**Kick-off: paint reciprocator for conveyor booths**

Job coaters who paint metal furniture and frames on conveyors still spray much of it by hand. The film is uneven and a painter stands in solvent mist all day. The plant builders who equip them want a catalogue machine: a vertical paint reciprocator with an electrostatic rotary bell, which sweeps up and down while the conveyor carries the work past.

We plan 150 a year, at a works cost below €12,000 without the control cabinet.

What it must do:
- Sweep at least 1.7 m at 1 m/s, two shifts a day.
- Carry 15 kg at the front of its arm, on top of the atomizer.
- Run the bell at up to 100 kV and 70,000 rpm, with up to 1 l/min of paint.
- Let the operator place the bell by hand, without tools: 600 mm toward the work, 250 mm along the conveyor, and 30 degrees up or down.
- Stop within 100 mm when power fails, and hold.

Where it stands:
- Booth ceilings leave 3.4 m, moving hoses included. The foot may take 0.85 x 0.65 m of floor.
- Two people push it to its spraying distance, where four M12 floor anchors hold it. Keep it under 300 kg.
- Sticky overspray and solvent vapour surround it. Electrical parts must suit zone 2, and metal must be earthed unless it is meant to be live.

What it connects to: 400 V three-phase from the cabinet's inverter, 24 V controls, and air at 6 bar. Hoses are 8 mm outside for paint, solvent and air, and 4 mm for valve pilots.

We are a sheet-metal and machining shop. We have no heat-treatment furnace, and this volume won't repay expensive moulds or dies.

# The design

**What the sweep has to carry**

1. **Loads.** I estimate the carriage at 22 kg, clamps, arm and atomizer at 12 kg, and the cable chain at 4 kg. With the payload, 53 kg moves. At full reach, with the front clamp at the arm's tip, the payload is 939 mm ahead of the cross tube. With about 8 kg of atomizer, clamp and arm it gives 23 x 9.81 x 0.939 = 212 N m there. This moment sizes the arm's joint.

**Moving 1.9 m at 1 m/s**

2. **Belt, not screw.** A 32 mm screw over 2.2 m, free to tilt at both ends, whirls at about 800 rpm; with a 32 mm lead that is only 0.43 m/s. A 32 mm wide T10 belt with steel cords has no such limit. A 0.75 kW motor at 1,400 rpm, a 10:1 worm reducer and a 44-tooth pulley give 140 rpm x 0.44 m = 1.03 m/s. The force is 5.1 N m x 10 x 0.86 / 0.070 m, about 620 N.

3. **Counterweight inside the mast.** Without one, 53 x 9.81 = 520 N of those 620 N would only hold weight up. Twenty kilograms on the belt's other run cuts this to 324 N. Inside a hollow mast it needs no guide rails of its own, so fifteen 15 mm steel plates run there.

4. **Brake and ends.** The worm is too efficient to be trusted to hold. A 10 N m spring-applied brake on its second shaft end holds 10 x 10 / 0.070 = 1,430 N at the belt. Limit sensors trip 5 mm past the stroke. Buffers of 80 J follow at 83 mm; the moving 73 kg carries about 39 J. The motor's own inertia adds to that. A motor that still drives at its 1,200 N peak over the buffer's 35 mm adds 42 J, and 81 J is too much even without that inertia. Larger buffers, not in the model yet, must be worked out before release.

**Guiding the carriage in overspray**

5. **Square tube and plastic-tyred wheels.** Ground rails would need clean, aligned seats over 2.4 m, and would cost more. I use a 120 x 4 mm steel tube with eight bought polyurethane wheels. The tube stands corner-on, so a front and a rear cheek carry every wheel and no side cheeks widen the carriage. The wheel rows are 252 mm apart. The belt pulls 140 mm behind the mast's axis, and the load hangs ahead and to one side. At full reach I estimate moments of 370 N m forward and 200 N m sideways. The worst wheel then sees (370 + 200) / 0.252 / √2 = 1.6 kN standing, against a rating of 2.45 kN. Eccentric bushes take out the play.

6. **Slots at the sides.** One slot in the front would face the bell. Instead the front cover is closed, and a 10 mm steel blade leaves through a slot on each side, between cover and front post. Strip brushes close both slots. The blade passes 3 mm behind the cover's stiffening ribs. These are steel like the cover, so warmth doesn't bow it toward the blade.

7. **Column.** Four 45 x 90 mm aluminium posts stand on a folded steel tray with an 8 mm bed plate. Their slots take panels, sensors and cable clips without welding or drilling. Aluminium posts and side panels keep weight down. Four floor wheels, rated 250 kg each, carry the machine.

**Aiming the bell without tools**

8. **Friction clamps, not motors.** Powered settings would add zone 2 drives for something set once per job. Two equal cross clamps join two 50 x 5 mm aluminium tubes and the atomizer's stem; each eye slides and turns when its lever is eased. At 212 N m the arm sees 212,000 / 7,245 = 29 MPa.

9. **Grip.** A 250 N pull on the 92 mm lever gives 23 N m, or about 9.6 kN in the M12 screw. The lug's leverage raises that to about 23 kN on each half of the eye. At a friction of 0.25 it holds 2 x 0.25 x 23 kN x 25 mm, about 290 N m.

**Keeping 100 kV in the head**

10. **Multiplier in the atomizer.** A high-voltage cable would flex in the chain at every stroke. With the multiplier in the acetal body, a 24 V cable flexes instead. The body is one piece, so no seam leads from the live turbine to the earthed clamp below.

11. **Paint as a resistor.** The valves are earthed, the bell is live, and paint joins them. A coiled 3 mm bore makes that path 1.2 m long. At 1 Mohm cm it has 1.7 Gohm and draws about 60 µA of the multiplier's 200 µA. The valve block stands 242 mm behind the live paint tube, but its steel outlet fitting only 222 mm; whether the sealed liner makes up for that at 100 kV is to be worked out and tested.

12. **Hoses.** Twelve hoses, the multiplier's cable and an earth wire hang in a chain from an outrigger, then make one loose loop into the atomizer. The loop should leave the hand settings free, which is to be tried over their whole range.

**Making 150 a year**

- Covers, brackets and plates: laser-cut and folded. The front cover is 2,490 mm long, so its edges are brushed by hand.
- Cross clamps: sand-cast A356, 300 a year. A die-casting tool wouldn't be repaid. The lugs need temper T6, which the foundry must supply because we have no furnace.
- Posts, tubes and mast: sawn from stock lengths.
- Shafts, pillars, bell cup and most acetal atomizer parts: turned. Moulds for the acetal would cost too much.
- Junction board's cover: printed in nylon powder, for the same reason, until the board gets its rated box.
- Bought: motor, reducer, brake, encoder, belt, pulleys, wheels, bearings, buffers, sensors, chain, air turbine, valves, multiplier, terminal box and fabric covers.

**Putting it together**

1. Build tray, bed plate and floor wheels, then bolt on the drive.
2. Set the welded mast on four pillars and close the two cheeks round it.
3. Lower the counterweight on to a bar through the mast.
4. Stand the posts, then fit the head plate and head pulley.
5. Thread and clamp the belt, draw the bar, jack the head bearings up and slide shims under them.
6. Fit blade, panels, wiring and covers.
7. Add tubes, clamps and atomizer; hang the chain, lay in the hoses and test the joints for leaks.
8. Slide the atomizer's barrel on, then tie on the fabric covers.

For service, the nose unscrews with a pin spanner and the air ring slides off. Flats on rotor and cup then free the cup.

**Check against the brief**

- Sweep 1.7 m: met, 1.9 m. Speed 1 m/s: met, 1.03 m/s. If it reverses at 5.5 m/s², each ramp takes 1² / (2 x 5.5) = 0.09 m, so about 1.72 m runs at full speed, with little to spare. Two-shift life: to be tested.
- Payload 15 kg: missed in reversals at full reach. The drive lifts it, with 324 N of 620 N used at steady speed, before friction. A reversal adds 73 x 5.5 = 400 N and the motor's own inertia, which the drive's 1,200 N peak should cover; to be tested. The arm's joint holds it standing still. In a reversal at full reach I estimate 330 N m, above the 290 N m worked out for contact along two lines, and above the 300 N m that I estimate for the cross tube's two saddles. Contact all round the tube should hold more; to be tested. The worst guide wheel then sees about 2.5 kN, just above its 2.45 kN rating, which also needs a test. A second lever must clamp the cross tube's eye, which gives 2 x 290 = 580 N m but lengthens the casting, whose new shape is to be worked out. The brake stops harder: without the motor's inertia, (1,430 - 324) / 73 = 15 m/s² brings 212 x (1 + 15 / 9.81) = 540 N m, so the doubled grip must be tried in such a stop. A bolt through each saddle, widened so that the hole doesn't weaken it, must lock the cross tube, and the guide wheels need a higher rating; both are to be worked out for the brake's stop too.
- 100 kV: missed on clearance. The bare rim is about 208 mm from the arm's tip as first set, where 2.5 mm per kV asks for 250. A stop screw under the arm keeps the front clamp from sliding back, because set back it would leave only 95 mm. Swivelled toward the arm, the rim still comes to about 175 mm, and the voltage must be lowered. The first setting needs a flashover test. The stem must be lengthened until the rim clears arm and clamp by 250 mm however it is turned; the length is to be worked out and takes headroom. With the arm drawn back and set over toward the column, a bell swivelled 90 degrees brings the rim to 820 - 311 - 25 - 319 = 165 mm from the front cover, or less. A longer stem doesn't cure that, so a stop must limit the swivel; its angle is to be worked out. None of the changes that this list asks for is in the model below yet, and all of them hold up its release.
- 70,000 rpm: the turbine is rated for it; the balanced cup is to be tested.
- Paint 1 l/min: to be tested at the lowest bell speed. The pressure that this flow needs in the 3 mm bore is to be worked out.
- Hand settings: reach met, 779 mm; sideways met, 330 mm. Tilt reaches 45 degrees, but 30 degrees nose-down is missed near the top, where the arm's tail meets the outrigger. The outrigger must be raised clear of it, on uprights because the posts end too low, and the chain lengthened; the height is to be worked out. Steeply down, the bell could reach the floor. Reversal points must be set after aiming. Nose-down, the front clamp could slide off the arm's tip with the atomizer once its lever is eased, so a further stop screw must be set ahead of it. Easing the cross tube's eye also lets the nose drop, with about 23 x 9.81 = 226 N at the tip; a gas spring or catch must hold it, and is to be worked out.
- Power failure: holding met, 1,430 N against 324 N. Stopping distance is estimated at 80 mm; to be tested.
- Ceiling 3.4 m: met. The column is 2.91 m high and the hose loop rises to about 3.02 m. Tilted 30 degrees up at full reach, the covered atomizer reaches about 3.25 m. At 45 degrees it would pass 3.4 m, so the upper reversal point must then be lowered.
- Foot: met, 727 x 551 mm over sockets and bolt heads.
- Mass under 300 kg: estimated at 220 kg; to be weighed. Pushing by two people: to be tried.
- Overspray: brushes, strips and covers keep it out of the column; to be tested in a booth.
- Anchors: four holes provided. Steadiness without them is missed: at full reach and payload, I estimate it tips at 4 degrees, so it must not work loose on the floor. Bolt-on legs with wheels must steady it to the usual 10 degrees whenever the anchors are out, even while it is pushed; their length is to be worked out.
- Zone 2: missed on the junction board, which has no such rating yet. It must move into a rated box, whose size and place are to be worked out. Motor, brake, encoder, sensors, sockets, terminal box, multiplier and its plug are to be ordered for zone 2. The whole machine is to be assessed.
- Earthing: wires reach frame, hose plate, carriage, valves and front clamp. The counterweight relies on the antistatic belt, the arm and its rear clamp on the tubes' antistatic coat; both to be measured.
- Supply and hoses: met for 400 V, 6 bar, and 8 and 4 mm hoses. Controls run on 24 V, and so does the encoder, because a 5 V one would need a further supply in the cabinet.
- Works cost €12,000: not costed; parts and shop hours must be added up before release. Tube guide, hand settings, sand castings and catalogue drive parts serve it.

design.py (build123d, millimetres) builds the pieces and their assembly, and ends with product, the parts list, where each made piece names the folder of its shop programs. Its other words: bodies: what moves as one, the first standing still; joins: how the copies of a body hold; joints: a tree, each at 0 in the pose drawn; stops: copies that meet at the end of a range; loops: pins that close a linkage; couples: gears, screws, belts and cables; rolls: how it runs on the floor; cables: drawn only; order: each copy with the way it comes from, and how far; show: about six seconds of the product at work; along: threaded on before the wire is fixed; bends: pressed aside as the other moves; carries: the load of its use; yearly: how many are made in a year; spec: the ratings, loads, sizes and flows of such a product; drives: what moves each axis; tools: tool points with their payload; unit: two parts of one bought reducer or screw. Part 1 of 5:

FILE: design.py
"""Vertical paint reciprocator with an electrostatic rotary bell. It sprays toward +x."""

import math
from itertools import product as product_of

from build123d import *


SIDES = (-1, 1)
X, Y, Z = Vector(1, 0, 0), Vector(0, 1, 0), Vector(0, 0, 1)
UP = (Align.CENTER, Align.CENTER, Align.MIN)
DOWN = (Align.CENTER, Align.CENTER, Align.MAX)
CLINCH = {4: (5.4, 7.9, 2), 6: (8.7, 11, 4)}  # clinch nuts: hole, body, height
PITCH = {3: 0.5, 4: 0.7, 5: 0.8, 6: 1, 8: 1.25, 10: 1.5, 12: 1.75}  # metric coarse
CLEAR = {3: 3.4, 4: 4.5, 5: 5.5, 6: 6.6, 8: 9, 10: 11, 12: 13.5}  # ISO 273, medium
SKIN, PLATE = 1.5, 3  # sheet of the covers, sheet of the brackets
FOLD_GAP = 0.5  # on each side, between a folded sheet and what it slips over
POINT = 0.3  # a drill's point, by its diameter

# Base
BASE_L, BASE_W, BASE_TOP = 700, 540, 72
TRAY_R, TRAY_GAP, TRAY_CORNER = 5, 10, 15  # inner bend radius, gap over the floor, radius of the upright corners
NOTCH_Y, NOTCH_TOP = (30, 205), 30
BED_T, BED_INSET, BED_CORNER = 8, 10, 25
BED_Z = BASE_TOP - PLATE - BED_T
WHEEL_D, WHEEL_X, WHEEL_AXLE = 50, 303, 10
WHEEL_W, WHEEL_HUB, WHEEL_SLEEVE = 32, 34, 16
WHEEL_Y = BASE_W / 2 - PLATE - WHEEL_HUB  # the inner end of each hub
AXLE_BLOCK, AXLE_BLOCK_Z, AXLE_BLOCK_SCREWS = (60, 25), 12, 36  # each axle bolt runs from the tray's side into one
AXLE_BLOCK_HOLE, AXLE_BLOCK_SINK = 10, (16, 33)  # with this play block and hub are pushed out against the tray, however it was folded
ANCHORS = [(x, s * y) for x, y in ((-300, 175), (300, 145)) for s in SIDES]  # M12 floor anchors, each near a wheel
ANCHOR_HOLE = 14
PAN_HALF, PAN_DEEP, PAN_LEG, PAN_W = 58, 13, 24, 70  # under the drive pulley

# Column: four posts of the 45 series, slot 10. Every coated sheet stays bare under its screws, which earth it
GRID, POST_R, POST_CORE, POST_THREAD = 45, 3, 10.2, 30
SLOT_W, SLOT_LIP, SLOT_ROOM, SLOT_DEEP = 10, 4.5, 20, 13.5
COLUMN_REAR, COLUMN_FRONT, COLUMN_HALF = -53, 280, 205
COLUMN_TOP = 2738
POST_L = COLUMN_TOP - BASE_TOP
SLOT_Y = COLUMN_HALF - GRID / 2
BAY = (COLUMN_REAR + 2 * GRID, COLUMN_FRONT - GRID)  # between rear and front post
BAY_X, BAY_W = sum(BAY) / 2, BAY[1] - BAY[0]
SIDE_SLOTS = (COLUMN_REAR + GRID / 2, COLUMN_REAR + 1.5 * GRID, COLUMN_FRONT - GRID / 2)
CORES = [(x, s * SLOT_Y) for x in SIDE_SLOTS for s in SIDES] + [(SIDE_SLOTS[2], s * (SLOT_Y - GRID)) for s in SIDES]
STRIP_W, STRIP_T = 13, 1
PANEL_GAP, PANEL_SCREW_IN = 0.5, 16
LOWER_ROWS, UPPER_ROWS = (110, 477, 844, 1211, 1575), (1657, 2020, 2385, 2715)
TIE_Y, TIE_Z, TIE_H, TIE_LEG, TIE_SCREWS = COLUMN_HALF - 2, 1616, 58, 36, (72, 30)
SERVICE_WINDOW = (BAY_X, 185, 130, 140)  # x, z, wide, high
RATING = (158, 387, 75, 42, 0.5)  # x, z, wide, high, thick
REAR_T, REAR_ROWS = 1, (580, 1100, 1620, 2140, 2660)
SKIRT_FRONT, SKIRT_HALF, SKIRT_TOP, SKIRT_TOE = 320, 170, 292, 21
SKIRT_SCREW_Y, SKIRT_SCREW_Z, SKIRT_ROWS, TOE_SCREW_X = 135, 272, (98, 242), 332
COVER_FRONT, COVER_HALF, COVER_EDGE, COVER_Z = SKIRT_FRONT - SKIN, SKIRT_HALF - SKIN - FOLD_GAP, 303, 260
COVER_R = 6  # inner bend radius
LIP_X, LIP_T = (COLUMN_FRONT, 315), 1.5  # a brush from each rib to the front post shuts the slot
RIB, RIB_WALL, RIB_Y, RIB_Z = 20, 1.2, 110, (320, COLUMN_TOP - 10)  # behind the front cover, and of steel like it, so that warmth doesn't bow it
HEAD_T, HEAD_HALF = 10, COLUMN_HALF + STRIP_T
HEAD_TOP = COLUMN_TOP + HEAD_T
HEIGHT, CAP_LAP = 2905, 20
CAP_SCREW_X, CAP_SCREW_Y, CAP_SCREW_Z = (70, 200), 120, COLUMN_TOP + HEAD_T / 2

# Drive housing and side boxes
HOOD_HALF, HOOD_TOP, HOOD_FRONT, HOOD_REAR = 245, 550, -55, -BASE_L / 2
HOOD_SEAM = HOOD_TOP - 25  # the far side is welded on here
HOOD_SCREW_X, HOOD_MID, HOOD_SCREW_DZ = -72, 309, 179
HOOD_CHEEK_H, HOOD_CHEEK_LEG, HOOD_CHEEK_DZ, HOOD_EYES = 473, 36, 150, (200, 242)
SOCKET_T, SOCKET_TOP, SOCKET_FOOT = 2, 350, 32
SOCKET_FOOT_X = -330
SOCKET_FOOT_SCREWS = [(SOCKET_FOOT_X, y) for y in (-200, 0, 200)]
EARTH = (SOCKET_FOOT_X, 110)  # a bare spot on the socket plate's foot, with a screw of its own into the bed plate
CASE, CASE_AT, CASE_WALL, CASE_BASE, CASE_DEEP, CASE_CORNER, CASE_SCREWS = 160, (115, 250), 4, 70, 90, 24, 140  # the sealed terminal box behind the socket plate
CASE_GLANDS, CASE_GLAND_AT, CASE_SEAL = (-39, -13, 13, 39), 42, (1.3, 1.9, 1.5)  # motor, earth, thermistors, trunk; the lid's seal: wide, high, its groove's depth
SOCKETS = {"power": (-39, 70), "signal": (39, 103)}  # from the box's middle, screws apart; sizes 6 B and 16 B
SOCKET_SCREW_W, SOCKET_W, SOCKET_EARS = 32, 43, 10
GUARD_X, GUARD_Y, GUARD_FOOT = (-45, 270), 232, 24
GUARD_FOOT_SCREWS = [(x, 247) for x in (0, 115, 230)]
LID_X, LID_Y, LID_TOP, LID_SCREWS = (GUARD_X[0] - SKIN, 308), 262, 218, ((92, 107), (191, 107))
GLAND_D, GLANDS = 16, [(150 - 32 * (n % 2), 133 + 12.5 * n) for n in range(6)]  # M16 x 1.5: trunk, encoder, brake, three sensors
BOX_OUTLINE = [(-30, 90), (84, 90), (84, 113), (172, 113), (172, 216), (-30, 216)]  # x, z of the sealed cover over board and glands
BOX_SCREWS, BOX_EAR = [(-35, 110), (-35, 195), (35, 85), (177, 130), (177, 198)], (14, 7)
BOX_H, BOX_WALL, BOX_ROOF, GASKET_T, GASKET_GAP = 27, 4, 2.5, 3, 2  # the ears stop the cover at the gap
BOARD, BOARD_T, BOARD_AT, BOARD_HOLES = (100, 90), 1.6, (25, 165), (90, 80)
BOARD_Y = GUARD_Y - SKIN + 10
TERMINAL_Y, TERMINAL_ZS = BOARD_Y + 5, (142, 157.5, 168, 180, 192)  # encoder, brake, three sensors
LUG_T = 0.8

# Mast, corner-on, on a deck over the drive. After welding it is straightened to 1 mm of bow and 0.2 degrees of twist
MAST_X, MAST, MAST_WALL, MAST_R = 130, 120, 4, 8
DECK_Z, DECK_T, MAST_GAP = 245, 8, 1.6  # washers picked to suit fill the gap under the head plate
MAST_Z, MAST_TOP = DECK_Z + DECK_T, COLUMN_TOP - MAST_GAP - DECK_T
PILLAR_D, PILLAR_THREAD, PILLARS = 25, 22, [(x, s * 165) for x in (90, 180) for s in SIDES]
FLANGE_X, FLANGE_HALF, FLANGE_SCREWS = (35, 250), 102, [(MAST_X + a * 75, s * 88) for a in SIDES for s in SIDES]
BUFFER_AT, BUFFER_D, BUFFER_H, BUFFER_STUD = (222, -62), 50, 50, 28  # met 83 past each end of the stroke; they give 35
MAST_HOLE, PARKING_BAR, ROD_HOLE = 25, 10, 24  # a bar through the mast carries the counterweight while its belt clamp is open

# Belt drive, T10
BELT_PITCH, BELT_W, BELT_BACK, BELT_LAND, BELT_TOOTH = 10, 32, 2, 0.93, 2.5
PULLEY_TEETH, PULLEY_HALF, PULLEY_HUB = 44, 20, 32
PULLEY_R = PULLEY_TEETH * BELT_PITCH / (2 * math.pi)
PULLEY_X = MAST_X - PULLEY_R
REDUCER_Y, REDUCER_AXIS, WORM_OFFSET, REDUCER_RATIO = -85, 60, 50, 10
REDUCER_HUB, REDUCER_INPUT, REDUCER_BRAKE, REDUCER_FEET = 46, 100, 66, (80, 100)
REDUCER_FOOT = (100, 116, 12)
DRIVE_Z = BASE_TOP + REDUCER_AXIS
WORM_Z = DRIVE_Z + WORM_OFFSET
RISER, JACKS, JACK_L, SHIM_L, SHIM_T = (190, 40, 30), 166, 50, 140, 8  # jack screws tension the belt; shims of 6 to 10 then slide under the risers
PILLOW_H, PILLOW_Y, PILLOW_BOLTS, PILLOW_FOOT, PILLOW_INNER = 36.5, 55, 105, 15, 14.3  # UCP205
PILLOW_Z = HEAD_TOP + RISER[2] + SHIM_T
HEAD_Z = PILLOW_Z + PILLOW_H
BELT_RUN, BELT_TEETH = HEAD_Z - DRIVE_Z, 581
BELT_STEP = 2 * (BELT_RUN + math.pi * PULLEY_R) / BELT_TEETH  # its pitch as fitted: 11 mm of stretch in all give 1300 N a run, so that neither drive nor brake slackens it
KEEPER_T, KEEPER_GAP, KEEPER_TOP, KEEPER_HALF, KEEPER_BELLY = 15, 1, 8, 82, (106, 80)  # round the drive pulley; the gap is less than half a tooth
KEEPER_EARS, KEEPER_SCREWS_APART = (200, 14), 184
SHAFT_D, SHAFT_COLLAR, HEAD_SHAFT_HALF = 25, 32, 78
DRIVE_SHAFT = (REDUCER_Y - REDUCER_HUB - 6, 54)  # its ends along y
KEY, KEYWAY_DEEP = (8, 7, 32), 4  # DIN 6885 A
CLIP_T, CLIP_GROOVE = 1.2, (23.9, 1.3)  # DIN 471 25
MOTOR_BOLTS, MOTOR_SPIGOT, MOTOR_SHAFT, MOTOR_AC, MOTOR_LB = 100, 80, 19, 156, 237  # IEC 80 B14
BRAKE_D, BRAKE_L, BRAKE_BOLTS = 120, 60, 90
RING_D, READER_R, READER_SCREWS = 63.7, 49.3, 28
READER_X = PULLEY_X + READER_R
READER_FOOT_SCREWS = [(x, 50) for x in (102, 126)]

# Carriage
TUBE_X, TUBE_Z, TUBE_D, TUBE_WALL = 379, 675, 50, 5
LOWEST, STROKE = 540, 1900  # height of the cross tube
CHEEK_W, CHEEK_H, CHEEK_T, CHEEK_IN = 204, 296, 12, 87
CHEEK_TIES, CHEEK_LOBE, SPACER_THREAD = (204, 136), 26, 22  # four spacers join the cheeks past the mast's corners
STRIKER, STRIKER_T, STRIKER_SCREWS = 50, 6, 30  # on the front cheek's edges, for the buffers
ROLLER_D, ROLLER_W, ROLLER_RIM, ROLLER_HUB, ROLLER_BORE, ROLLER_RING = 80, 40, 64, 45, 20, 26  # each lies flat on a face of the mast, beside its corner
ROLLER_Z, ROLLER_SEAT, ECCENTRIC = 126, 12.5, 1.5  # from the carriage's middle; from the middle of the mast's face to the hub
AXLE_HOLE, AXLE_TAP, BUSH_L, BUSH_HEX, BUSH_HEAD = 10.2, 20, 44.5, 25, 8  # the bushes are turned until the treads are pressed in by 0.15
HOLDER_Y, HOLDER_H, HOLDER_HEEL, HOLDER_IN = (22, 102), 40, 14, 80  # the block under each roller; its inner face, from the mast's middle
HOLDER_SCREW_Y, HOLDER_SCREWS_APART, HOLDER_TAP, HOLDER_PINS, HOLDER_PIN = 62, 24, 15, (34, 84), (6, 20)
BLADE_X, BLADE_T, BLADE_HALF, BRACKET_H, BRACKET_T = 284, 10, 172, 100, 15
BLADE_SCREWS, SPACER_D = (140, 64), 25
BLADE_SPACER_L = BLADE_X - MAST_X - CHEEK_IN - CHEEK_T
CAP_GAP, CAP_DEEP, CAP_BOLT_Z = 12, 29, 38
GRIP, GRIP_T, GRIP_SCREWS = (57, 160), 15, (41, 110)  # clamp plate for a 32 T10 belt
BLOCK_W, BLOCK_T, BACK_T, GROOVE = 60, 25, 12, (BELT_W + 0.6, BELT_BACK - 0.1)  # the groove squeezes the belt's back
SENSOR_Y, FLAG_W, FLAG_H, FLAG_NECK = 138, 24, 130, 40  # the flag covers a limit sensor until the buffer is closed, 113 on
LIMIT, HOME = 5, 50  # past each end of the stroke; above its lower end
SENSOR_ZS = (LOWEST - LIMIT - FLAG_H / 2, LOWEST + HOME - FLAG_H / 2, LOWEST + STROKE + LIMIT + FLAG_H / 2)  # lower limit, home, upper limit
CLIP_ZS, CLIP_EYE = (380, 950, 1450, 1950, 2340), 10  # cable clips
SENSOR_FACE, SENSOR_L = MAST_X - CHEEK_IN - CHEEK_T - PLATE - 4, 45

# Counterweight
WEIGHT, WEIGHT_T, WEIGHTS, GUIDE, GUIDE_T = 106, 15, 15, 110, 10
HANGER, ROD_Y, ROD_L, ROD_IN, TEETH_BETWEEN = (20, 100, GRIP[1] / 2), 38, 280, 20, 275  # belt teeth from the carriage over the head to the hanger
HANGER_Z = 2 * HEAD_Z - TUBE_Z + math.pi * PULLEY_R - TEETH_BETWEEN * BELT_STEP  # it has over 40 of room at each end when a buffer is met
BELT_OUT = BELT_BACK - BELT_LAND  # from the pitch line to the belt's back
HANGER_X, HANGER_LEAD = -1, 4  # its face, from the middle of the mast; the plain mouth of its screw holes
ROD_X = HANGER_X + HANGER[0] / 2
RODS = [(MAST_X + ROD_X, s * ROD_Y) for s in SIDES]
STACK_TOP = HANGER_Z - HANGER[2] / 2 - GUIDE_T
STACK_Z = STACK_TOP - WEIGHTS * WEIGHT_T

# Tubes and clamps
CROSS_TUBE, ARM_TUBE, ARM_Y, TIP_X = (-750, 330), (-138, 882), -600, 820
CLAMP_STEP, CLAMP_D, CLAMP_L, CLAMP_BORE, CLAMP_SLIT = 58, 70, 64, 50.3, 3
LUG_R, LUG_AT, LUG_SEAT, LUG_SPOT, DRAFT = 14, 44, 16, 20, 1.5
BEAD_D, BEAD_AT, BEAD_R = 69, 24, 3  # round both ends of both eyes
EARTH_SPOT = 33.5  # a flat for an earth lug, from the lower eye's axis
LEVER_M, LEVER_STUD, LEVER_L = 12, 40, 92
ARM_Z = TUBE_Z + CLAMP_STEP

# Hand settings: each of the four eyes slides and turns on its tube once its lever is eased
STOP_HEAD, STOP_AT = 10, 12  # the stop screws under both tubes; the arm's rear one, from its tail
SIDE, REACH, SETBACK = (-10.4, 320), (-311.3, 468), -0.7  # along the cross tube, the arm through its clamp, the front clamp back to its stop
SIDE_STOP = ARM_Y + SIDE[1] + (CLAMP_L + STOP_HEAD) / 2  # it keeps the arm clear of the column
TIP_STOP = TIP_X - (CLAMP_L + STOP_HEAD) / 2  # it keeps the front clamp from sliding back, so that the live rim never stands over the arm
TILT, ROLL, SWIVEL = 45, 90, 90  # to each side, as far as the hoses allow

# Atomizer, along its own axis from the body's shoulder
# Turbine, feed tube and cup carry 100 kV. All round them is plastic, and the earthed valves stand 240 behind the feed tube.
BELL_AT = Vector(780, ARM_Y - CLAMP_STEP, 866)
BODY_D, BODY_BACK, BODY_WAIST, BODY_L, BODY_NOSE, BODY_FLAT = 130, -20, 150, 230, 104, 60
POCKET_D, FLOOR, POCKET_LEAD = 76, 130, (199, 203)  # for turbine and shroud; the cone leads the shroud's O-ring in
STEM_AT = TIP_X - BELL_AT.X
SEAT_W, STEM_IN, STEM_SCREW_R, STEM_TAP = 52, 28, 42, 28
STEM_L = BELL_AT.Z - BODY_FLAT - ARM_Z + CLAMP_L / 2
COLLAR_D, COLLAR_H, COLLAR_Z = 58, 6, CLAMP_L - STEM_L  # on the stem; it bears the atomizer while the lever is eased
PORT_R, PORTS = 28, {"exhaust": -18, "shaping": 18, "turbine": 54, "brake": 90, "bearing": 126, "speed fibre": 234}
PORT_THREAD, PORT_TAP, PORT_BORE, PORT_DEEP, PORT_NECK = (13.16, 1.337), 11, 11.8, 90, 8  # G1/4
CASCADE_AT, CASCADE_THREAD, CASCADE_BORE, CASCADE_TAP = (30, 180), 24, 22.5, 20  # radius and angle; M24 x 1.5
CASCADE_FLOOR, CASCADE_TIP, CASCADE_WINDOW = 116, 8, 28  # the end of its bore; the holes for its tip and through the valve block
SHEATH_D, SHEATH_WALL, SHEATH_SEAT, SHEATH_IN = 35, 4, 35.5, (10, 6)  # the cascade's insulating sleeve; how far it is let into body and valve block
CORD, GLAND, SLIDING_GLAND, RING_GROOVE = 2, 1.6, 1.7, 2.65  # every O-ring, its room under a face and in a bore, its groove's width
TURBINE_SCREW_R, TURBINE_SCREWS, TURBINE_FLANGE, TURBINE_D, TURBINE_END = 32, (36, 150, 280), 25, 54, 240
BARREL_D, BARREL_BORE, BARREL_FIT, BARREL_SCREWS, BARREL_TAP = 110, 100, 99.7, (40, 140, 220, 320), 12.5
BLOCK_FRONT, BLOCK_BACK, WINDOW_D, WINDOW_AT, FIBRE_HOLE, VALVE_EARTH = -150, -180, 34, 30, 10, (31, -29)  # the air hoses pass the valve block's window
BARREL_ROWS = (BODY_BACK / 2, BLOCK_FRONT - 7)
VALVES = {"solvent": 33, "paint": 11, "trigger": -11, "dump": -33}  # along one gallery; only the trigger leads on to the bell
VALVE_THREAD, VALVE_TAP, VALVE_BORE, VALVE_DEEP = 10, 10.5, 9, 17  # M10 x 1
GALLERY_D, GALLERY_Z, PLUG_THREAD, PLUG_TAP = 7, BLOCK_BACK + 13.5, 8, 11  # M8 x 1
OUTLET_THREAD, OUTLET_TAP, OUTLET_BORE, OUTLET_DEEP = (9.73, 0.907), 6.5, 8.8, 8  # G1/8
INLET_THREAD, INLET_TAP, INLET_BORE, INLET_DEEP, INLET_SHANK = (18, 1.5), 14.5, 16.5, 17, 13  # the fitting's tip stops on the liner while its hexagon is 1 off the body
COIL_AT, COIL_R, COIL_TUBE, COIL_PITCH, COIL_TURNS, COIL_START, COIL_Z = (17, -22.5), 18, 6, 6.3, 8.6, 206, -115  # 1.2 m of paint to earth: 60 uA at 1 Mohm cm
CORE_D, CORE_ZS, CORE_NECK, CORE_STUD, CORE_RELIEF, CORE_TAP = 28, (-120, -56), 16, 12, (6.2, 2), 17  # it holds the coil's turns 18 off the cascade; M8 stud, M6 behind
PAINT_D, LINER_D, LINER_BACK, LINER_END, LINER_NOSE, INLET_SEAL = 3, 14, BODY_BACK + 12, 100, 1.5, 4
FEED_D, FEED_BACK, FEED_END, FEED_GROOVES, FEED_SEAL = 6, 92, 262, (11, 16, 21), 9.3  # it enters the liner through an O-ring
LINER_BORE, LINER_DRILL, FEED_BORE = LINER_D - 0.08, LINER_D - 0.5, FEED_D - 0.08  # press fits
CONTACT_D, CONTACT_WIRE, CONTACT_COILS, CONTACT_L, CONTACT_FREE, CONTACT_POCKET = 11, 1, 3, 8, 11, (11.5, 10)  # with 9 N it bonds the feed tube to the turbine
E_CLIP, E_CLIP_GROOVE = (5, 11, 0.7), 0.75  # DIN 6799 5, under that spring
INLET_AT, E_CLIP_AT = LINER_BACK - INLET_SHANK, FLOOR - CONTACT_L - E_CLIP[2]
SHROUD_BACK, SHROUD_SEAL, SHROUD_BORE, SHROUD_COLLAR, SPANNER_HOLE = 162, 166, 66, (100, 14), (8, 6)  # for a pin spanner DIN 1810 B 95-100
SHROUD_THREAD, SHROUD_THREAD_Z, POCKET_THREAD_Z, SHROUD_RELIEF = 80, 211, 207, 77.6  # M80 x 1.5
NOSE_D, NOSE_END, NOSE_LIP, NOSE_SEAL = 76, 280, (63, 2), 232
RING_BACK, RING_NECK, RING_BORE, JET_R, JET_D, JET_L, JETS = 226, 58, 51, 30, 1, 6, 30
ROTOR_D, ROTOR_END, ROTOR_FLATS = 28, 252, 24  # with the shroud off, a spanner holds the rotor and another the cup
TAPER_D, TAPER_L, TAPER_ANGLE = 20, 10, 10  # centres the cup in the rotor
CUP_THREAD, CUP_D, CUP_RIM, CUP_BORE, CUP_HUB, CUP_FLATS, CUP_RELIEF, CUP_SHANK = 14, 50, 287, 8, 25, 22, (12.4, 2), 22
CUP_WEB, CUP_HOLE_R, CUP_HOLE_D, CUP_HOLES = (264, 266), 5, 2, 6  # the web throws the paint out through its holes
CUP_WELL_D, CUP_DAM = 11, CUP_WEB[0] - 4  # the paint gathers in a well behind the web, whose rear wall keeps it out of the rotor
CLOTH, HEM, EYELET = 1, 5, (745, -684, 782)
HOOD_ROWS = [  # x, radius, rise of its middle
    (850, 101, 3), (870, 99, 3), (890, 97, 3), (910, 96, 3), (930, 95, 3), (950, 94, 3), (970, 92, 3), (990, 89, 3), (1006, 85, 3), (1020, 79, 2),
    (1031, 72, 1), (1039, 64, 0), (1044, 55, 0), (1047, 46, 0), (1048, NOSE_D / 2 + CLOTH, 0)]
HOOD_FOLDS = [  # the x where each begins, its depth; its angle from the top, toward -y, at hem, middle and nose
    (1000, 5, -22, -12, 2), (975, 6, -6, 8, 34), (900, 7, 10, 34, 64), (950, 4, 26, 68, 96), (860, 9, 44, 98, 124), (875, 7, 112, 138, 150), (1000, 5, 156, 168, 176),
    (950, 6, 185, 194, 208), (1016, 5, 212, 220, 226), (975, 6, 238, 244, 246), (850, 3, 264, 266, 268), (997, 5, 280, 286, 286), (925, 7, 298, 308, 312), (1016, 4, 318, 330, 338)]
SLEEVE_ROWS = {  # x: the corners (y, z) of the cloth, from the top down the outer side, and up the inner side
    340: [(-790, 971), (-806, 935), (-820, 895), (-824, 850), (-816, 810), (-808, 770), (-806, 735), (-812, 712), (-806, 690), (-802, 672),
          (-792, 658), (-778, 672), (-770, 720), (-772, 780), (-756, 835), (-748, 885), (-756, 925), (-774, 955)],
    405: [(-778, 984), (-812, 945), (-828, 912), (-826, 858), (-806, 825), (-796, 790), (-806, 755), (-800, 722), (-820, 711), (-796, 700),
          (-780, 678), (-762, 684), (-758, 720), (-756, 780), (-738, 822), (-724, 870), (-738, 915), (-752, 958)],
    460: [(-755, 970), (-776, 948), (-778, 905), (-790, 850), (-796, 822), (-782, 785), (-804, 748), (-790, 728), (-808, 713), (-786, 702),
          (-768, 680), (-756, 690), (-748, 725), (-722, 775), (-692, 816), (-670, 854), (-686, 905), (-728, 945)],
    515: [(-715, 924), (-742, 918), (-748, 880), (-756, 850), (-764, 815), (-796, 778), (-768, 764), (-782, 735), (-792, 716), (-784, 690),
          (-768, 655), (-752, 690), (-730, 745), (-688, 772), (-636, 796), (-616, 862), (-626, 899), (-676, 916)],
    585: [(-680, 936), (-742, 890), (-728, 874), (-736, 858), (-760, 842), (-742, 826), (-770, 808), (-756, 770), (-774, 733), (-756, 724),
          (-762, 688), (-738, 716), (-700, 768), (-655, 780), (-612, 798), (-598, 862), (-604, 895), (-632, 925)],
    650: [(-668, 930), (-728, 896), (-718, 887), (-722, 878), (-726, 866), (-752, 848), (-733, 836), (-740, 800), (-760, 760), (-741, 752),
          (-750, 728), (-722, 748), (-685, 783), (-650, 797), (-616, 818), (-597, 856), (-603, 896), (-626, 920)],
    720: [(-655, 932), (-696, 924), (-706, 917), (-713, 912), (-732, 905), (-718, 886), (-740, 854), (-726, 840), (-746, 804), (-730, 798),
          (-742, 781), (-708, 784), (-672, 780), (-632, 792), (-600, 815), (-596, 850), (-582, 884), (-615, 922)],
    785: [(-655, 953), (-690, 946), (-704, 938), (-713, 930), (-720, 920), (-728, 904), (-744, 888), (-731, 872), (-742, 830), (-727, 822),
          (-740, 798), (-705, 792), (-668, 778), (-625, 786), (-590, 812), (-587, 862), (-578, 905), (-614, 940)],
    845: [(-655, 956), (-686, 951), (-706, 940), (-718, 928), (-727, 916), (-733, 906), (-742, 897), (-738, 876), (-744, 848), (-730, 826),
          (-734, 812), (-702, 792), (-662, 780), (-620, 789), (-586, 820), (-572, 866), (-586, 912), (-616, 944)]}
SLEEVE_CUFF = 890  # it is drawn shut round the body, under the hood

# Cable chain, hanging from an outrigger
LINK_PITCH, LINK_H, LINK_W, LINK_IN, LINK_RUNG = 67, 64, 76, 50, 22
LINK_PIN, LINK_BOSS, LINK_LAP, LINK_SKIN, LINK_RAMP, LINK_PLAY = 20, 34, 16, 4, (33, 48), 0.2  # each side plate laps over the next and hides its pin
CHAIN_Y, CHAIN_END, CHAIN_PINS, MOUNT_EARTH = -700, (438, 560), (65, 105), 145
OUTRIGGER, OUTRIGGER_WALL, OUTRIGGER_Y, OUTRIGGER_Z, OUTRIGGER_ACCESS = 40, 3, (-750, 200), HEAD_TOP - CAP_LAP - 21, 13
GROMMET_Y, GROMMET_HOLE = 138, 12  # the earth wire leaves the outrigger for the column
HOSE_PLATE, HOSE_PLATE_Z, HOSE_PLATE_T = (110, 206), 2669, 6
PLATE_EARTH, CASCADE_SOCKET, SOCKET_THREAD = (44, 2635), (40, 2667), 16  # y from the chain, z; M16 x 1.5
CHAIN_TOP = (COLUMN_REAR + HOSE_PLATE_T + LINK_H / 2, 2531)  # the chain is still slack, by 15, when the lower buffer is closed
ANCHOR_SCREWS, OUTRIGGER_SCREWS, COUPLING_Z, COUPLING_SCREWS = (24, 60), 60, 2745, 80
COUPLING, COUPLING_PITCH = (52, 40, 68), 16
HANG = [  # headings of the third and later links
    212, 193, 174, 154, 138, 124, 113, 105, 102, 98, 96, 96, 95, 93, 93, 92, 91, 91, 90, 90, 89, 89, 89, 89, 88, 88, 88, 87, 87, 87, 86, 85, 85, 86, 87, 88]
LINK_BEND, LINK_BACK = 35, 4  # each link's stops
ROLLING, SWEEP, BOW = 26, 12, 12  # the hinges that the bow can reach; the links that pass through it in a working stroke; those that hang in it
LOOP = [  # the middle of the hose bundle
    (420, -700, 515), (440, -700, 562), (487, -700, 605), (555, -680, 665), (598, -654, 742), (622, -606, 795), (642, -562, 880), (646, -590, 990), (628, -650, 1105), (562, -685, 1190),
    (445, -715, 1224), (335, -745, 1180), (275, -770, 1060), (292, -788, 950), (360, -785, 880), (450, -738, 865), (540, -680, 865)]


def facing(point, way, x=None):
    """The place at a point whose z points the given way."""
    return Location(Plane(point, x_dir=x, z_dir=way))


def polar(radius, angle):
    return radius * math.cos(math.radians(angle)), radius * math.sin(math.radians(angle))


def corners(wide, high):
    return [(a * wide / 2, b * high / 2) for a in SIDES for b in SIDES]


def chain_pivots():
    """From the carriage's end to the anchor. The first two links close the loop."""
    pivots = [Vector(CHAIN_TOP)]
    for heading in HANG[::-1]:
        pivots.insert(0, pivots[0] - Vector(polar(LINK_PITCH, heading)))
    span = pivots[0] - Vector(CHAIN_END)
    heading = math.degrees(math.atan2(span.Y, span.X) + math.acos(span.length / 2 / LINK_PITCH))
    return [Vector(CHAIN_END), Vector(CHAIN_END) + Vector(polar(LINK_PITCH, heading)), *pivots]


PIVOTS = [Vector(p.X, CHAIN_Y, p.Y) for p in chain_pivots()]
HEADINGS = [math.degrees(math.atan2((b - a).Z, (b - a).X)) % 360 for a, b in zip(PIVOTS, PIVOTS[1:])]


# Features that many pieces share

def block(xs, ys, zs):
    with BuildPart() as part:
        with Locations(tuple(sum(ends) / 2 for ends in (xs, ys, zs))):
            Box(*(abs(b - a) for a, b in (xs, ys, zs)))
    return part.part


def rod(d, z0, z1):
    with BuildPart() as part:
        with Locations((0, 0, min(z0, z1))):
            Cylinder(d / 2, abs(z1 - z0), align=UP)
    return part.part


def turned(outline):
    """The body of revolution about z with these corners (diameter, z)."""
    with BuildPart() as part:
        with BuildSketch(Plane.XZ):
            with BuildLine():
                Polyline([(d / 2, z) for d, z in outline], close=True)
            make_face()
        revolve(axis=Axis.Z)
    return part.part


def tap_drill(d):
    return round(d - PITCH[d] + 0.01, 1)


def drilled(d, depth):
    """A blind hole down from z = 0."""
    return turned([(0, 0), (d, 0), (d, -depth), (0, -depth - POINT * d)])


def port(d, depth, core, floor):
    """A blind tapped hole down from z = 0, drilled on to the floor."""
    return turned([(0, 0), (d, 0), (d, -depth), (core, -depth), (core, -floor), (0, -floor - POINT * core)])


def tapped(d, depth):
    return port(d, depth, tap_drill(d), depth + 3 * PITCH[d])


def folded(points, t, r=None):
    """The section of a bent sheet: one face follows the points, the metal lies to their left, r is the inner radius."""
    r = r or t
    face = [Vector(p) for p in points]
    lefts = [Z.cross((b - a).normalized()) for a, b in zip(face, face[1:])]
    other = [p + (a + b) * (t / (1 + a.dot(b))) for p, a, b in zip(face, [lefts[0], *lefts], [*lefts, lefts[-1]])]
    with BuildSketch() as section:
        with BuildLine():
            Polyline(face + other[::-1], close=True)
        make_face()
        for p, q, a, b in zip(face[1:], other[1:], lefts, lefts[1:]):
            outer, inner = (p, q) if a.cross(b).Z > 0 else (q, p)
            fillet(section.vertices().sort_by_distance(inner)[0], r)
            fillet(section.vertices().sort_by_distance(outer)[0], r + t)
    return section.sketch


def fold_x(points, xs, t, r=None):
    """Sheet bent along x; points are (y, z)."""
    return extrude(Plane.YZ.offset(xs[0]) * folded(points, t, r), amount=xs[1] - xs[0], dir=X)


def fold_y(points, ys, t, r=None):
    """Sheet bent along y; points are (x, z)."""
    return extrude(Plane.XZ.offset(-ys[0]) * folded(points, t, r), amount=ys[1] - ys[0], dir=Y)


def fold_z(points, zs, t, r=None):
    """Sheet bent along z; points are (x, y)."""
    return extrude(Plane.XY.offset(zs[0]) * folded(points, t, r), amount=zs[1] - zs[0], dir=Z)


def holes(d, points, way, depth=20):
    """Plain holes that reach depth to either side of each point."""
    with BuildPart() as part:
        with Locations([facing(p, way) for p in points]):
            Cylinder(d / 2, 2 * depth)
    return part.part


CUT = Mode.SUBTRACT


# Base

BASE_BOLTS = {12: CORES, 10: PILLARS}  # from below, while the base is on trestles; what wears is screwed from above
REDUCER_SCREWS = [(PULLEY_X + x, REDUCER_Y + y) for x, y in corners(*REDUCER_FEET)]  # M8
TOE_SCREWS = [(TOE_SCREW_X, s * SKIRT_SCREW_Y) for s in SIDES]
KEEPER_SCREWS = [(PULLEY_X + s * KEEPER_SCREWS_APART / 2, 0) for s in SIDES]
BASE_TAPS = [*TOE_SCREWS, *GUARD_FOOT_SCREWS, *SOCKET_FOOT_SCREWS, *READER_FOOT_SCREWS, *KEEPER_SCREWS, EARTH]  # M6, from above
PAN_SCREWS = [(PULLEY_X + s * (PAN_HALF + PAN_LEG - 9), 0) for s in SIDES]
WHEEL_BOLTS = [facing((x, y, WHEEL_D / 2), (0, y, 0), X) for x, y in corners(2 * WHEEL_X, BASE_W)]
BLOCK_SCREWS = [(x + s * AXLE_BLOCK_SCREWS / 2, y) for x, y in corners(2 * WHEEL_X, 2 * WHEEL_Y - AXLE_BLOCK[1]) for s in SIDES]
TRAY_CORNERS = corners(BASE_L - 2 * TRAY_CORNER, BASE_W - 2 * TRAY_CORNER)


def base_openings():
    """What passes both tray and bed plate"""
    with BuildSketch() as openings:
        for d, points in BASE_BOLTS.items():
            with Locations(points):
                Circle(CLEAR[d] / 2)
        with Locations(ANCHORS):
            Circle(ANCHOR_HOLE / 2)
        with Locations((PULLEY_X, 0)):
            RectangleRounded(110, 2 * PULLEY_HALF + 8, 6)  # the drive pulley dips in here
    return openings.sketch


def make_base_tray():
    """Its corners are notched for the corner pieces."""
    x, y = BASE_L / 2, BASE_W / 2
    with BuildPart() as tray:
        add(fold_x([(y, TRAY_GAP), (y, BASE_TOP), (-y, BASE_TOP), (-y, TRAY_GAP)], (TRAY_CORNER - x, x - TRAY_CORNER), PLATE, TRAY_R))
        add(fold_y([(x, TRAY_GAP), (x, BASE_TOP), (-x, BASE_TOP), (-x, TRAY_GAP)], (TRAY_CORNER - y, y - TRAY_CORNER), PLATE, TRAY_R))
        add(block((x - 5, x + 5), NOTCH_Y, (0, NOTCH_TOP)), mode=CUT)
        extrude(Plane.XY.offset(BASE_TOP) * base_openings(), amount=-PLATE, mode=CUT)
        add(holes(CLEAR[6], [(*p, BASE_TOP) for p in BASE_TAPS], Z, PLATE), mode=CUT)
        add(holes(CLEAR[8], [(*p, BASE_TOP) for p in REDUCER_SCREWS], Z, PLATE), mode=CUT)
        add(holes(CLEAR[WHEEL_AXLE], [bolt.position for bolt in WHEEL_BOLTS], Y, PLATE), mode=CUT)
    return tray.part


def make_tray_corner():
    """Welded in and dressed flush, it carries the tray's bends round the corner."""
    with BuildPart() as corner:
        Cylinder(TRAY_CORNER, BASE_TOP - TRAY_GAP, align=UP)
        fillet(corner.edges().group_by(Axis.Z)[-1], TRAY_R + PLATE)
        Box(TRAY_CORNER + 1, TRAY_CORNER + 1, BASE_TOP, align=Align.MIN, mode=Mode.INTERSECT)
    return corner.part


def make_bed_plate():
    with BuildPart() as bed:
        with BuildSketch():
            RectangleRounded(BASE_L - 2 * BED_INSET + 2, BASE_W - 2 * BED_INSET, BED_CORNER)
            add(base_openings(), mode=CUT)
            with Locations((-165, 0)):
                RectangleRounded(190, 430, 25, mode=CUT)
            with Locations((192, 0)):
                RectangleRounded(56, 240, 20, mode=CUT)
            with Locations([(BAY_X, s * 210) for s in SIDES]):
                RectangleRounded(190, 44, 20, mode=CUT)
            with Locations((310, 0)):
                RectangleRounded(40, 210, 15, mode=CUT)
            with Locations(BASE_TAPS + PAN_SCREWS):
                Circle(3, mode=CUT)  # M6
            with Locations(REDUCER_SCREWS + BLOCK_SCREWS):
                Circle(4, mode=CUT)  # M8
        extrude(amount=BED_T)
    return bed.part


def make_pulley_pan():
    half = [(PAN_HALF + PAN_LEG, 0), (PAN_HALF, 0), (PAN_HALF, SKIN - PAN_DEEP)]
    with BuildPart() as pan:
        add(fold_y(half + [(-x, z) for x, z in half[::-1]], (-PAN_W / 2, PAN_W / 2), SKIN))
        add(holes(CLEAR[6], [(x - PULLEY_X, y, 0) for x, y in PAN_SCREWS], Z, SKIN), mode=CUT)
    return pan.part


def make_axle_block():
    long, wide = AXLE_BLOCK
    with BuildPart() as holder:
        add(block((-long / 2, long / 2), (-wide / 2, wide / 2), (AXLE_BLOCK_Z, BED_Z)))
        add(holes(WHEEL_AXLE, [(0, 0, WHEEL_D / 2)], Y), mode=CUT)  # M10
        with Locations([facing((s * AXLE_BLOCK_SCREWS / 2, 0, AXLE_BLOCK_Z), -Z) for s in SIDES]):
            CounterBoreHole(AXLE_BLOCK_HOLE / 2, AXLE_BLOCK_SINK[0] / 2, AXLE_BLOCK_SINK[1] - AXLE_BLOCK_Z)
    return holder.part


# Column

def post_section():
    """The extrusion's outline and its voids, as corner points."""
    half, lip, floor = SLOT_W / 2, SLOT_LIP, SLOT_DEEP
    slot = [(half, 0), (half, lip), (SLOT_ROOM / 2, lip), (SLOT_ROOM / 2, floor - 5), (half, floor)]
    slot += [(-u, v) for u, v in slot[::-1]]
    outline = []
    for angle, reach, length, middles in ((0, GRID / 2, GRID, (GRID / 2, -GRID / 2)), (90, GRID, GRID / 2, (0,)), (180, GRID / 2, GRID, (GRID / 2, -GRID / 2)), (270, GRID, GRID / 2, (0,))):
        face = [(length - POST_R, reach), *[(m + u, reach - v) for m in middles for u, v in slot], (POST_R - length, reach)]
        face += [(POST_R - length + polar(POST_R, a)[0], reach - POST_R + polar(POST_R, a)[1]) for a in (120, 150)]
        outline += [tuple(Vector(p).rotate(Axis.Z, angle))[:2] for p in face]
    web = [(10.5, 20), (10.5, 13), (15.5, 7.5), (13.5, 3)]
    web += [(u, -v) for u, v in web[::-1]]
    middle = web + [(-u, -v) for u, v in web]
    pockets = [[(x + u, y + v) for u, v in ((-3.75, -3.75), (3.75, -3.75), (3.75, 3.75), (-3.75, 3.75))] for x, y in corners(2 * GRID - 12.5, GRID - 12.5)]
    return outline, [middle[::-1], *pockets]


def make_post():
    outline, voids = post_section()
    cores = [(s * GRID / 2, 0) for s in SIDES]
    with BuildPart() as post:
        with BuildSketch():
            Polygon(*outline, align=None)
            for void in voids:
                Polygon(*void, align=None, mode=CUT)
            with Locations(cores):
                Circle(POST_CORE / 2, mode=CUT)
        extrude(amount=POST_L)
        add(holes(12, [(*p, z) for p in cores for z in (0, POST_L)], Z, POST_THREAD), mode=CUT)  # M12
    return post.part


def strip_section():
    """A cap on the post's face (y = 0), and two barbed legs in the slot."""
    leg = SLOT_W / 2 - 0.05
    half = [(leg - 1, 0), (leg - 1, -6.5), (leg - 0.4, -6.5), (leg + 0.45, -SLOT_LIP - 0.1), (leg, -SLOT_LIP - 0.1), (leg, 0), (STRIP_W / 2, 0), (STRIP_W / 2, STRIP_T)]
    return half + [(-u, v) for u, v in half[::-1]]


def slot_strip(length):
    with BuildPart() as strip:
        with BuildSketch():
            Polygon(*strip_section(), align=None)
        extrude(amount=length)
    return strip.part


def make_side_strip():
    return slot_strip(POST_L - 1)


def make_front_strip():
    return slot_strip(COLUMN_TOP - SKIRT_TOP - 1)


def side_panel(z0, z1, rows):
    """Drawn flat: y is the height over the floor."""
    with BuildSketch() as panel:
        with Locations((0, (z0 + z1) / 2)):
            Rectangle(BAY_W - 2 * PANEL_GAP, z1 - z0 - 2 * PANEL_GAP)
        with Locations([(s * (BAY_W / 2 - PANEL_SCREW_IN), z) for s in SIDES for z in rows]):
            Circle(CLEAR[5] / 2, mode=CUT)
    return panel.sketch


def make_lower_panel():
    with BuildPart() as panel:
        extrude(side_panel(BASE_TOP, TIE_Z - TIE_H / 2, LOWER_ROWS), amount=SKIN)
    return panel.part


def make_service_panel():
    with BuildPart() as panel:
        add(make_lower_panel())
        with BuildSketch():
            with Locations((0, SERVICE_WINDOW[1])):
                RectangleRounded(*SERVICE_WINDOW[2:], 15)
        extrude(amount=SKIN, mode=CUT)
    return panel.part


def make_upper_panel():
    with BuildPart() as panel:
        extrude(side_panel(TIE_Z + TIE_H / 2, COLUMN_TOP, UPPER_ROWS), amount=SKIN)
    return panel.part


def make_tie():
    half, high = BAY_W / 2, TIE_H / 2 - 1
    with BuildPart() as tie:
        add(fold_z([(half, -TIE_LEG), (half, 0), (-half, 0), (-half, -TIE_LEG)], (-high, high), PLATE))
        add(holes(CLEAR[6], [(s * half, SLOT_Y - TIE_Y, 0) for s in SIDES], X, PLATE), mode=CUT)
        add(holes(CLINCH[6][0], [(x, 0, z) for x, z in corners(*TIE_SCREWS)], Y, PLATE), mode=CUT)
    return tie.part


def make_tie_plate():
    with BuildPart() as plate:
        with BuildSketch():
            RectangleRounded(BAY_W - 2 * PANEL_GAP, TIE_H, 1)
            with Locations(corners(*TIE_SCREWS)):
                Circle(CLEAR[6] / 2, mode=CUT)
        extrude(amount=PLATE)
    return plate.part


def make_rating_plate():
    with BuildPart() as plate:
        with BuildSketch():
            RectangleRounded(*RATING[2:4], 2)
        extrude(amount=RATING[4])
    return plate.part


def make_rear_cover():
    top = OUTRIGGER_Z - OUTRIGGER / 2
    with BuildPart() as cover:
        with BuildSketch():
            with Locations((0, (HOOD_TOP + top) / 2)):
                Rectangle(2 * (COLUMN_HALF - POST_R), top - HOOD_TOP - 2 * PANEL_GAP)
            with Locations([(s * SLOT_Y, z) for s in SIDES for z in REAR_ROWS]):
                Circle(CLEAR[6] / 2, mode=CUT)
        extrude(amount=REAR_T)
    return cover.part


def make_front_cover():
    section = [(COVER_EDGE, -COVER_HALF), (COVER_FRONT, -COVER_HALF), (COVER_FRONT, COVER_HALF), (COVER_EDGE, COVER_HALF)]
    with BuildPart() as cover:
        add(fold_z(section, (COVER_Z, HEAD_TOP + 2), SKIN, COVER_R))
        add(holes(CLINCH[6][0], [(COVER_FRONT, s * SKIRT_SCREW_Y, SKIRT_SCREW_Z) for s in SIDES], X, SKIN), mode=CUT)
        add(holes(CLEAR[5], [(COVER_FRONT, s * CAP_SCREW_Y, CAP_SCREW_Z) for s in SIDES], X, SKIN), mode=CUT)
    return cover.part


def make_cover_rib():
    with BuildPart() as rib:
        with BuildSketch():
            Rectangle(RIB, RIB)
            Rectangle(RIB - 2 * RIB_WALL, RIB - 2 * RIB_WALL, mode=CUT)
        extrude(amount=RIB_Z[1] - RIB_Z[0])
    return rib.part


def make_skirt():
    wing, edge, bend = COLUMN_FRONT + SKIN, COLUMN_HALF - POST_R, 2 * SKIN
    section = [(wing, -edge), (wing, -SKIRT_HALF), (SKIRT_FRONT, -SKIRT_HALF), (SKIRT_FRONT, SKIRT_HALF), (wing, SKIRT_HALF), (wing, edge)]
    toe = [(SKIRT_FRONT - SKIN, SKIRT_TOP), (SKIRT_FRONT - SKIN, BASE_TOP), (SKIRT_FRONT + SKIRT_TOE, BASE_TOP)]
    with BuildPart() as skirt:
        add(fold_z(section, (BASE_TOP + bend, SKIRT_TOP), SKIN))
        add(fold_y(toe, (2 * bend - SKIRT_HALF, SKIRT_HALF - 2 * bend), SKIN))
        add(holes(CLEAR[6], [(SKIRT_FRONT, s * SKIRT_SCREW_Y, SKIRT_SCREW_Z) for s in SIDES] + [(wing, s * SLOT_Y, z) for s in SIDES for z in SKIRT_ROWS], X, SKIN), mode=CUT)
        add(holes(CLEAR[6], [(*p, BASE_TOP) for p in TOE_SCREWS], Z, SKIN), mode=CUT)
    return skirt.part


PILLOW_SCREWS = [(PULLEY_X + x, y) for x, y in corners(PILLOW_BOLTS, 2 * PILLOW_Y)]

CAP_SCREWS = [((x, s * HEAD_HALF, CAP_SCREW_Z), Y * s) for x in CAP_SCREW_X for s in SIDES] + [((COVER_FRONT - SKIN, s * CAP_SCREW_Y, CAP_SCREW_Z), X) for s in SIDES]


def make_head_plate():
    with BuildPart() as head:
        with BuildSketch(Plane.XY.offset(COLUMN_TOP)):
            with Locations(((COLUMN_REAR + COLUMN_FRONT) / 2, 0)):
                RectangleRounded(COLUMN_FRONT - COLUMN_REAR, 2 * HEAD_HALF, POST_R)
            with Locations((COVER_FRONT - SKIN, 0)):
                RectangleRounded(2 * GRID, 2 * (COVER_HALF - SKIN) - 1, COVER_R, align=(Align.MAX, Align.CENTER))  # carries the front cover
            with Locations((PULLEY_X, 0)):
                RectangleRounded(2 * PULLEY_R + 24, 2 * PULLEY_HALF + 8, 6, mode=CUT)
            with Locations([(BAY_X, s * 143) for s in SIDES]):
                RectangleRounded(170, 66, 15, mode=CUT)
            for d, points in ((CLEAR[12], CORES), (CLEAR[10], [BUFFER_AT]), (10, PILLOW_SCREWS)):
                with Locations(points):
                    Circle(d / 2, mode=CUT)
        extrude(amount=HEAD_T)
        with Locations([(*p, HEAD_TOP) for p in FLANGE_SCREWS]):
            CounterSinkHole(CLEAR[8] / 2, 9, counter_sink_angle=90)  # ISO 10642 M8: the shims slide over their heads
        with Locations([facing(*at) for at in CAP_SCREWS]):
            add(tapped(5, 12), mode=CUT)
    return head.part


def make_top_cap():
    x0, x1, y, z, bend = COLUMN_REAR - SKIN - FOLD_GAP, SKIRT_FRONT, HEAD_HALF + SKIN + FOLD_GAP, HEAD_TOP - CAP_LAP, 2 * SKIN
    ears = (z, HEIGHT - bend - 1)
    with BuildPart() as cap:
        add(fold_x([(y, z), (y, HEIGHT), (-y, HEIGHT), (-y, z)], (x0 + bend, x1 - bend), SKIN))
        add(fold_y([(x1, z), (x1, HEIGHT), (x0, HEIGHT), (x0, z)], (bend - y, y - bend), SKIN))
        for s in SIDES:  # ears close the corners
            add(block((x0, x1), (s * y, s * (y - SKIN)), ears))
        for point, way in CAP_SCREWS:
            add(holes(CLEAR[5], [point], way, 5), mode=CUT)
    return cap.part


# Drive housing and side boxes

def vents(rows):
    with BuildSketch() as slots:
        with GridLocations(70, 12, 2, rows):
            SlotOverall(60, 6)
    return slots.sketch


def make_hood():
    bend = 2 * SKIN
    with BuildPart() as hood:
        add(fold_x([(HOOD_HALF, HOOD_SEAM), (HOOD_HALF, HOOD_TOP), (-HOOD_HALF, HOOD_TOP), (-HOOD_HALF, BASE_TOP + 0.5)], (HOOD_REAR + bend, HOOD_FRONT), SKIN))
        add(fold_y([(HOOD_FRONT, HOOD_TOP), (HOOD_REAR, HOOD_TOP), (HOOD_REAR, SOCKET_TOP + 0.5)], (bend - HOOD_HALF, HOOD_HALF - bend), SKIN))
        add(holes(CLEAR[6], [(HOOD_SCREW_X, y, HOOD_MID + z) for y, z in corners(2 * HOOD_HALF, 2 * HOOD_SCREW_DZ)], Y, SKIN), mode=CUT)
        extrude(Plane.YZ.offset(HOOD_REAR) * Pos(0, (SOCKET_TOP + HOOD_TOP) / 2) * vents(9), amount=SKIN, dir=X, mode=CUT)
    return hood.part


def make_hood_side():
    with BuildPart() as side:
        with BuildSketch():
            with Locations((HOOD_REAR + 2 * SKIN, BASE_TOP + 0.5)):
                Rectangle(HOOD_FRONT - HOOD_REAR - 2 * SKIN, HOOD_SEAM - BASE_TOP - 0.5, align=(Align.MIN, Align.MIN))
            with Locations([(HOOD_SCREW_X, HOOD_MID + s * HOOD_SCREW_DZ) for s in SIDES]):
                Circle(CLEAR[6] / 2, mode=CUT)
        extrude(amount=SKIN)
    return side.part


def make_hood_cheek():
    """For the -y side, about the middle of its height; turned over, it fits the other."""
    side = SKIN - HOOD_HALF
    with BuildPart() as cheek:
        add(fold_z([(COLUMN_REAR - HOOD_CHEEK_LEG, side), (COLUMN_REAR, side), (COLUMN_REAR, -SLOT_Y + 15)], (-HOOD_CHEEK_H / 2, HOOD_CHEEK_H / 2), PLATE))
        add(holes(CLEAR[6], [(COLUMN_REAR, -SLOT_Y, s * HOOD_CHEEK_DZ) for s in SIDES], X, PLATE), mode=CUT)
        add(holes(CLINCH[6][0], [(HOOD_SCREW_X, side, s * HOOD_SCREW_DZ) for s in SIDES], Y, PLATE), mode=CUT)
        with BuildSketch(Plane.YZ.offset(COLUMN_REAR)):
            with Locations([(-219, z - HOOD_MID) for z in HOOD_EYES]):
                SlotOverall(28, 16, rotation=90)
        extrude(amount=-PLATE, mode=CUT)
    return cheek.part


CASE_CORNERS = corners(CASE_SCREWS, CASE_SCREWS)


def make_socket_plate():
    with BuildPart() as plate:
        add(fold_y([(HOOD_REAR, SOCKET_TOP), (HOOD_REAR, BASE_TOP), (HOOD_REAR + SOCKET_FOOT, BASE_TOP)], (2 - HOOD_HALF, HOOD_HALF - 2), SOCKET_T))
        add(block((HOOD_REAR, HOOD_REAR + SOCKET_T), (-HOOD_HALF, HOOD_HALF), (BASE_TOP + 2 * SOCKET_T + 1, SOCKET_TOP)))
        add(holes(CLEAR[6], [(*p, BASE_TOP) for p in (*SOCKET_FOOT_SCREWS, EARTH)], Z, SOCKET_T), mode=CUT)
        extrude(Plane.YZ.offset(HOOD_REAR) * Pos(REDUCER_Y, WORM_Z) * vents(11), amount=SOCKET_T, dir=X, mode=CUT)  # behind the motor's fan
        with BuildSketch(Plane.YZ.offset(HOOD_REAR)):
            with Locations(CASE_AT):
                for y, long in SOCKETS.values():  # the sockets pass, and seal on the terminal box
                    with Locations((y, 0)):
                        RectangleRounded(SOCKET_W + 2, long + SOCKET_EARS + 2, 4)
                with Locations(CASE_CORNERS):
                    Circle(CLEAR[6] / 2)
        extrude(amount=SOCKET_T, mode=CUT)
    return plate.part


BOARD_SCREWS = [(BOARD_AT[0] + x, BOARD_AT[1] + z) for x, z in corners(*BOARD_HOLES)]


def make_pulley_guard():
    (x0, x1), back, bend = GUARD_X, COLUMN_HALF + STRIP_T + 0.5, 2 * SKIN
    with BuildPart() as guard:
        add(fold_z([(x1, back), (x1, GUARD_Y), (x0, GUARD_Y), (x0, back)], (BASE_TOP + bend, SKIRT_TOP - bend), SKIN))
        add(fold_x([(GUARD_Y + GUARD_FOOT, BASE_TOP + SKIN), (GUARD_Y, BASE_TOP + SKIN), (GUARD_Y, SKIRT_TOP), (back, SKIRT_TOP)], (x0 + bend + 1, x1 - bend - 1), SKIN))
        add(holes(CLEAR[6], [(*p, BASE_TOP) for p in GUARD_FOOT_SCREWS], Z, SKIN), mode=CUT)
        for d, points in ((GLAND_D + 0.2, GLANDS), (7.1, LID_SCREWS), (4.2, BOARD_SCREWS), (CLINCH[4][0], BOX_SCREWS)):  # glands, clinch standoffs and nuts
            add(holes(d, [(x, GUARD_Y, z) for x, z in points], Y, SKIN), mode=CUT)
    return guard.part


def make_junction_lid():
    (x0, x1), back, bend = LID_X, GUARD_Y + 0.5, 2 * SKIN
    with BuildPart() as lid:
        add(fold_z([(GUARD_X[1], back), (x1, back), (x1, LID_Y), (x0, LID_Y), (x0, back)], (BASE_TOP + 0.5, LID_TOP - bend), SKIN))  # closed behind, where it is longer than the guard
        add(fold_x([(LID_Y, BASE_TOP + 0.5), (LID_Y, LID_TOP), (back, LID_TOP)], (x0 + bend + 1, x1 - bend - 1), SKIN))
        add(holes(CLEAR[5], [(x, LID_Y, z) for x, z in LID_SCREWS], Y, SKIN), mode=CUT)
    return lid.part


def box_outline(inset=0):
    """Seen from inside the column: x runs as on the machine, y downward."""
    with BuildSketch() as outline:
        Polygon(*[(x, -z) for x, z in BOX_OUTLINE[::-1]], align=None)
        fillet(outline.vertices(), BOX_WALL + 2)
        if inset:
            offset(amount=-inset)
    return outline.sketch


def make_board_cover():
    ears, (ear_d, ear_h) = [(x, -z) for x, z in BOX_SCREWS], BOX_EAR
    with BuildPart() as cover:
        with BuildSketch():
            with Locations(ears):
                Circle(ear_d / 2)
            add(box_outline(-0.3), mode=CUT)
        extrude(amount=GASKET_GAP)
        with BuildSketch(Plane.XY.offset(GASKET_GAP)):
            with Locations(ears):
                Circle(ear_d / 2)
        extrude(amount=ear_h - GASKET_GAP)
        extrude(Plane.XY.offset(GASKET_GAP) * box_outline(), amount=BOX_H - GASKET_GAP, dir=Z)
        extrude(box_outline(BOX_WALL), amount=BOX_H - BOX_ROOF, dir=Z, mode=CUT)
        add(holes(CLEAR[4], ears, Z, ear_h), mode=CUT)
    return cover.part


def make_cover_gasket():
    with BuildPart() as gasket:
        with BuildSketch():
            add(box_outline())
            add(box_outline(BOX_WALL), mode=CUT)
        extrude(amount=GASKET_T)
    return gasket.part


def make_junction_board():
    with BuildPart() as board:
        with BuildSketch():
            Rectangle(*BOARD)
            with Locations(corners(*BOARD_HOLES)):
                Circle(1.6, mode=CUT)
        extrude(amount=BOARD_T)
    return board.part


# Mast and drive

def make_mast():
    half, across = MAST / 2, (MAST - MAST_WALL) / 2 - GRIP_SCREWS[0] / math.sqrt(2)  # in line with the hanger's screws, and clear of the rollers' tracks
    screws, bar = HANGER_Z + HANGER_SCREWS[0][1] - MAST_Z, STACK_Z - GUIDE_T - PARKING_BAR + MAST_HOLE / 2 - MAST_Z
    with BuildPart() as mast:
        with BuildSketch():
            RectangleRounded(MAST, MAST, MAST_R)
            RectangleRounded(MAST - 2 * MAST_WALL, MAST - 2 * MAST_WALL, MAST_R - MAST_WALL, mode=CUT)
        extrude(amount=MAST_TOP - MAST_Z)
        add(holes(MAST_HOLE, [(-across, half, screws), (-across, half, bar)], Y, MAST_WALL), mode=CUT)
        add(holes(MAST_HOLE, [(-half, across, screws), (half, -across, bar)], X, MAST_WALL), mode=CUT)
    return mast.part


def make_deck():
    with BuildPart() as deck:
        with BuildSketch():
            with Locations((sum(FLANGE_X) / 2, 0)):
                RectangleRounded(FLANGE_X[1] - FLANGE_X[0], 2 * FLANGE_HALF, 12)
            with Locations(((PILLARS[0][0] + PILLARS[-1][0]) / 2, 0)):
                RectangleRounded(130, 2 * PILLARS[-1][1] + 40, 15)
            with Locations((MAST_X, 0)):
                RectangleRounded(20, BELT_W + 8, 4, mode=CUT)
            with Locations(RODS):
                Circle(ROD_HOLE / 2, mode=CUT)  # the counterweight's nuts dip in here
            with Locations(PILLARS):
                Circle(CLEAR[10] / 2, mode=CUT)
            with Locations(BUFFER_AT):
                Circle(5, mode=CUT)  # M10
        extrude(amount=DECK_T)
    return deck.part


def make_mast_flange():
    with BuildPart() as flange:
        with BuildSketch():
            with Locations((sum(FLANGE_X) / 2, 0)):
                RectangleRounded(FLANGE_X[1] - FLANGE_X[0], 2 * FLANGE_HALF, 12)
            with Locations((MAST_X, 0)):
                RectangleRounded(MAST - 2 * MAST_WALL, MAST - 2 * MAST_WALL, MAST_R - MAST_WALL, rotation=45, mode=CUT)  # the counterweight goes in here
            with Locations(FLANGE_SCREWS):
                Circle(4, mode=CUT)  # M8
            with Locations(BUFFER_AT):
                Circle(5, mode=CUT)  # M10
        extrude(amount=DECK_T)
    return flange.part


def make_pillar():
    with BuildPart() as pillar:
        Cylinder(PILLAR_D / 2, DECK_Z - BASE_TOP, align=UP)
        with Locations(facing((0, 0, 0), -Z), Pos(0, 0, DECK_Z - BASE_TOP)):
            add(tapped(10, PILLAR_THREAD), mode=CUT)
    return pillar.part
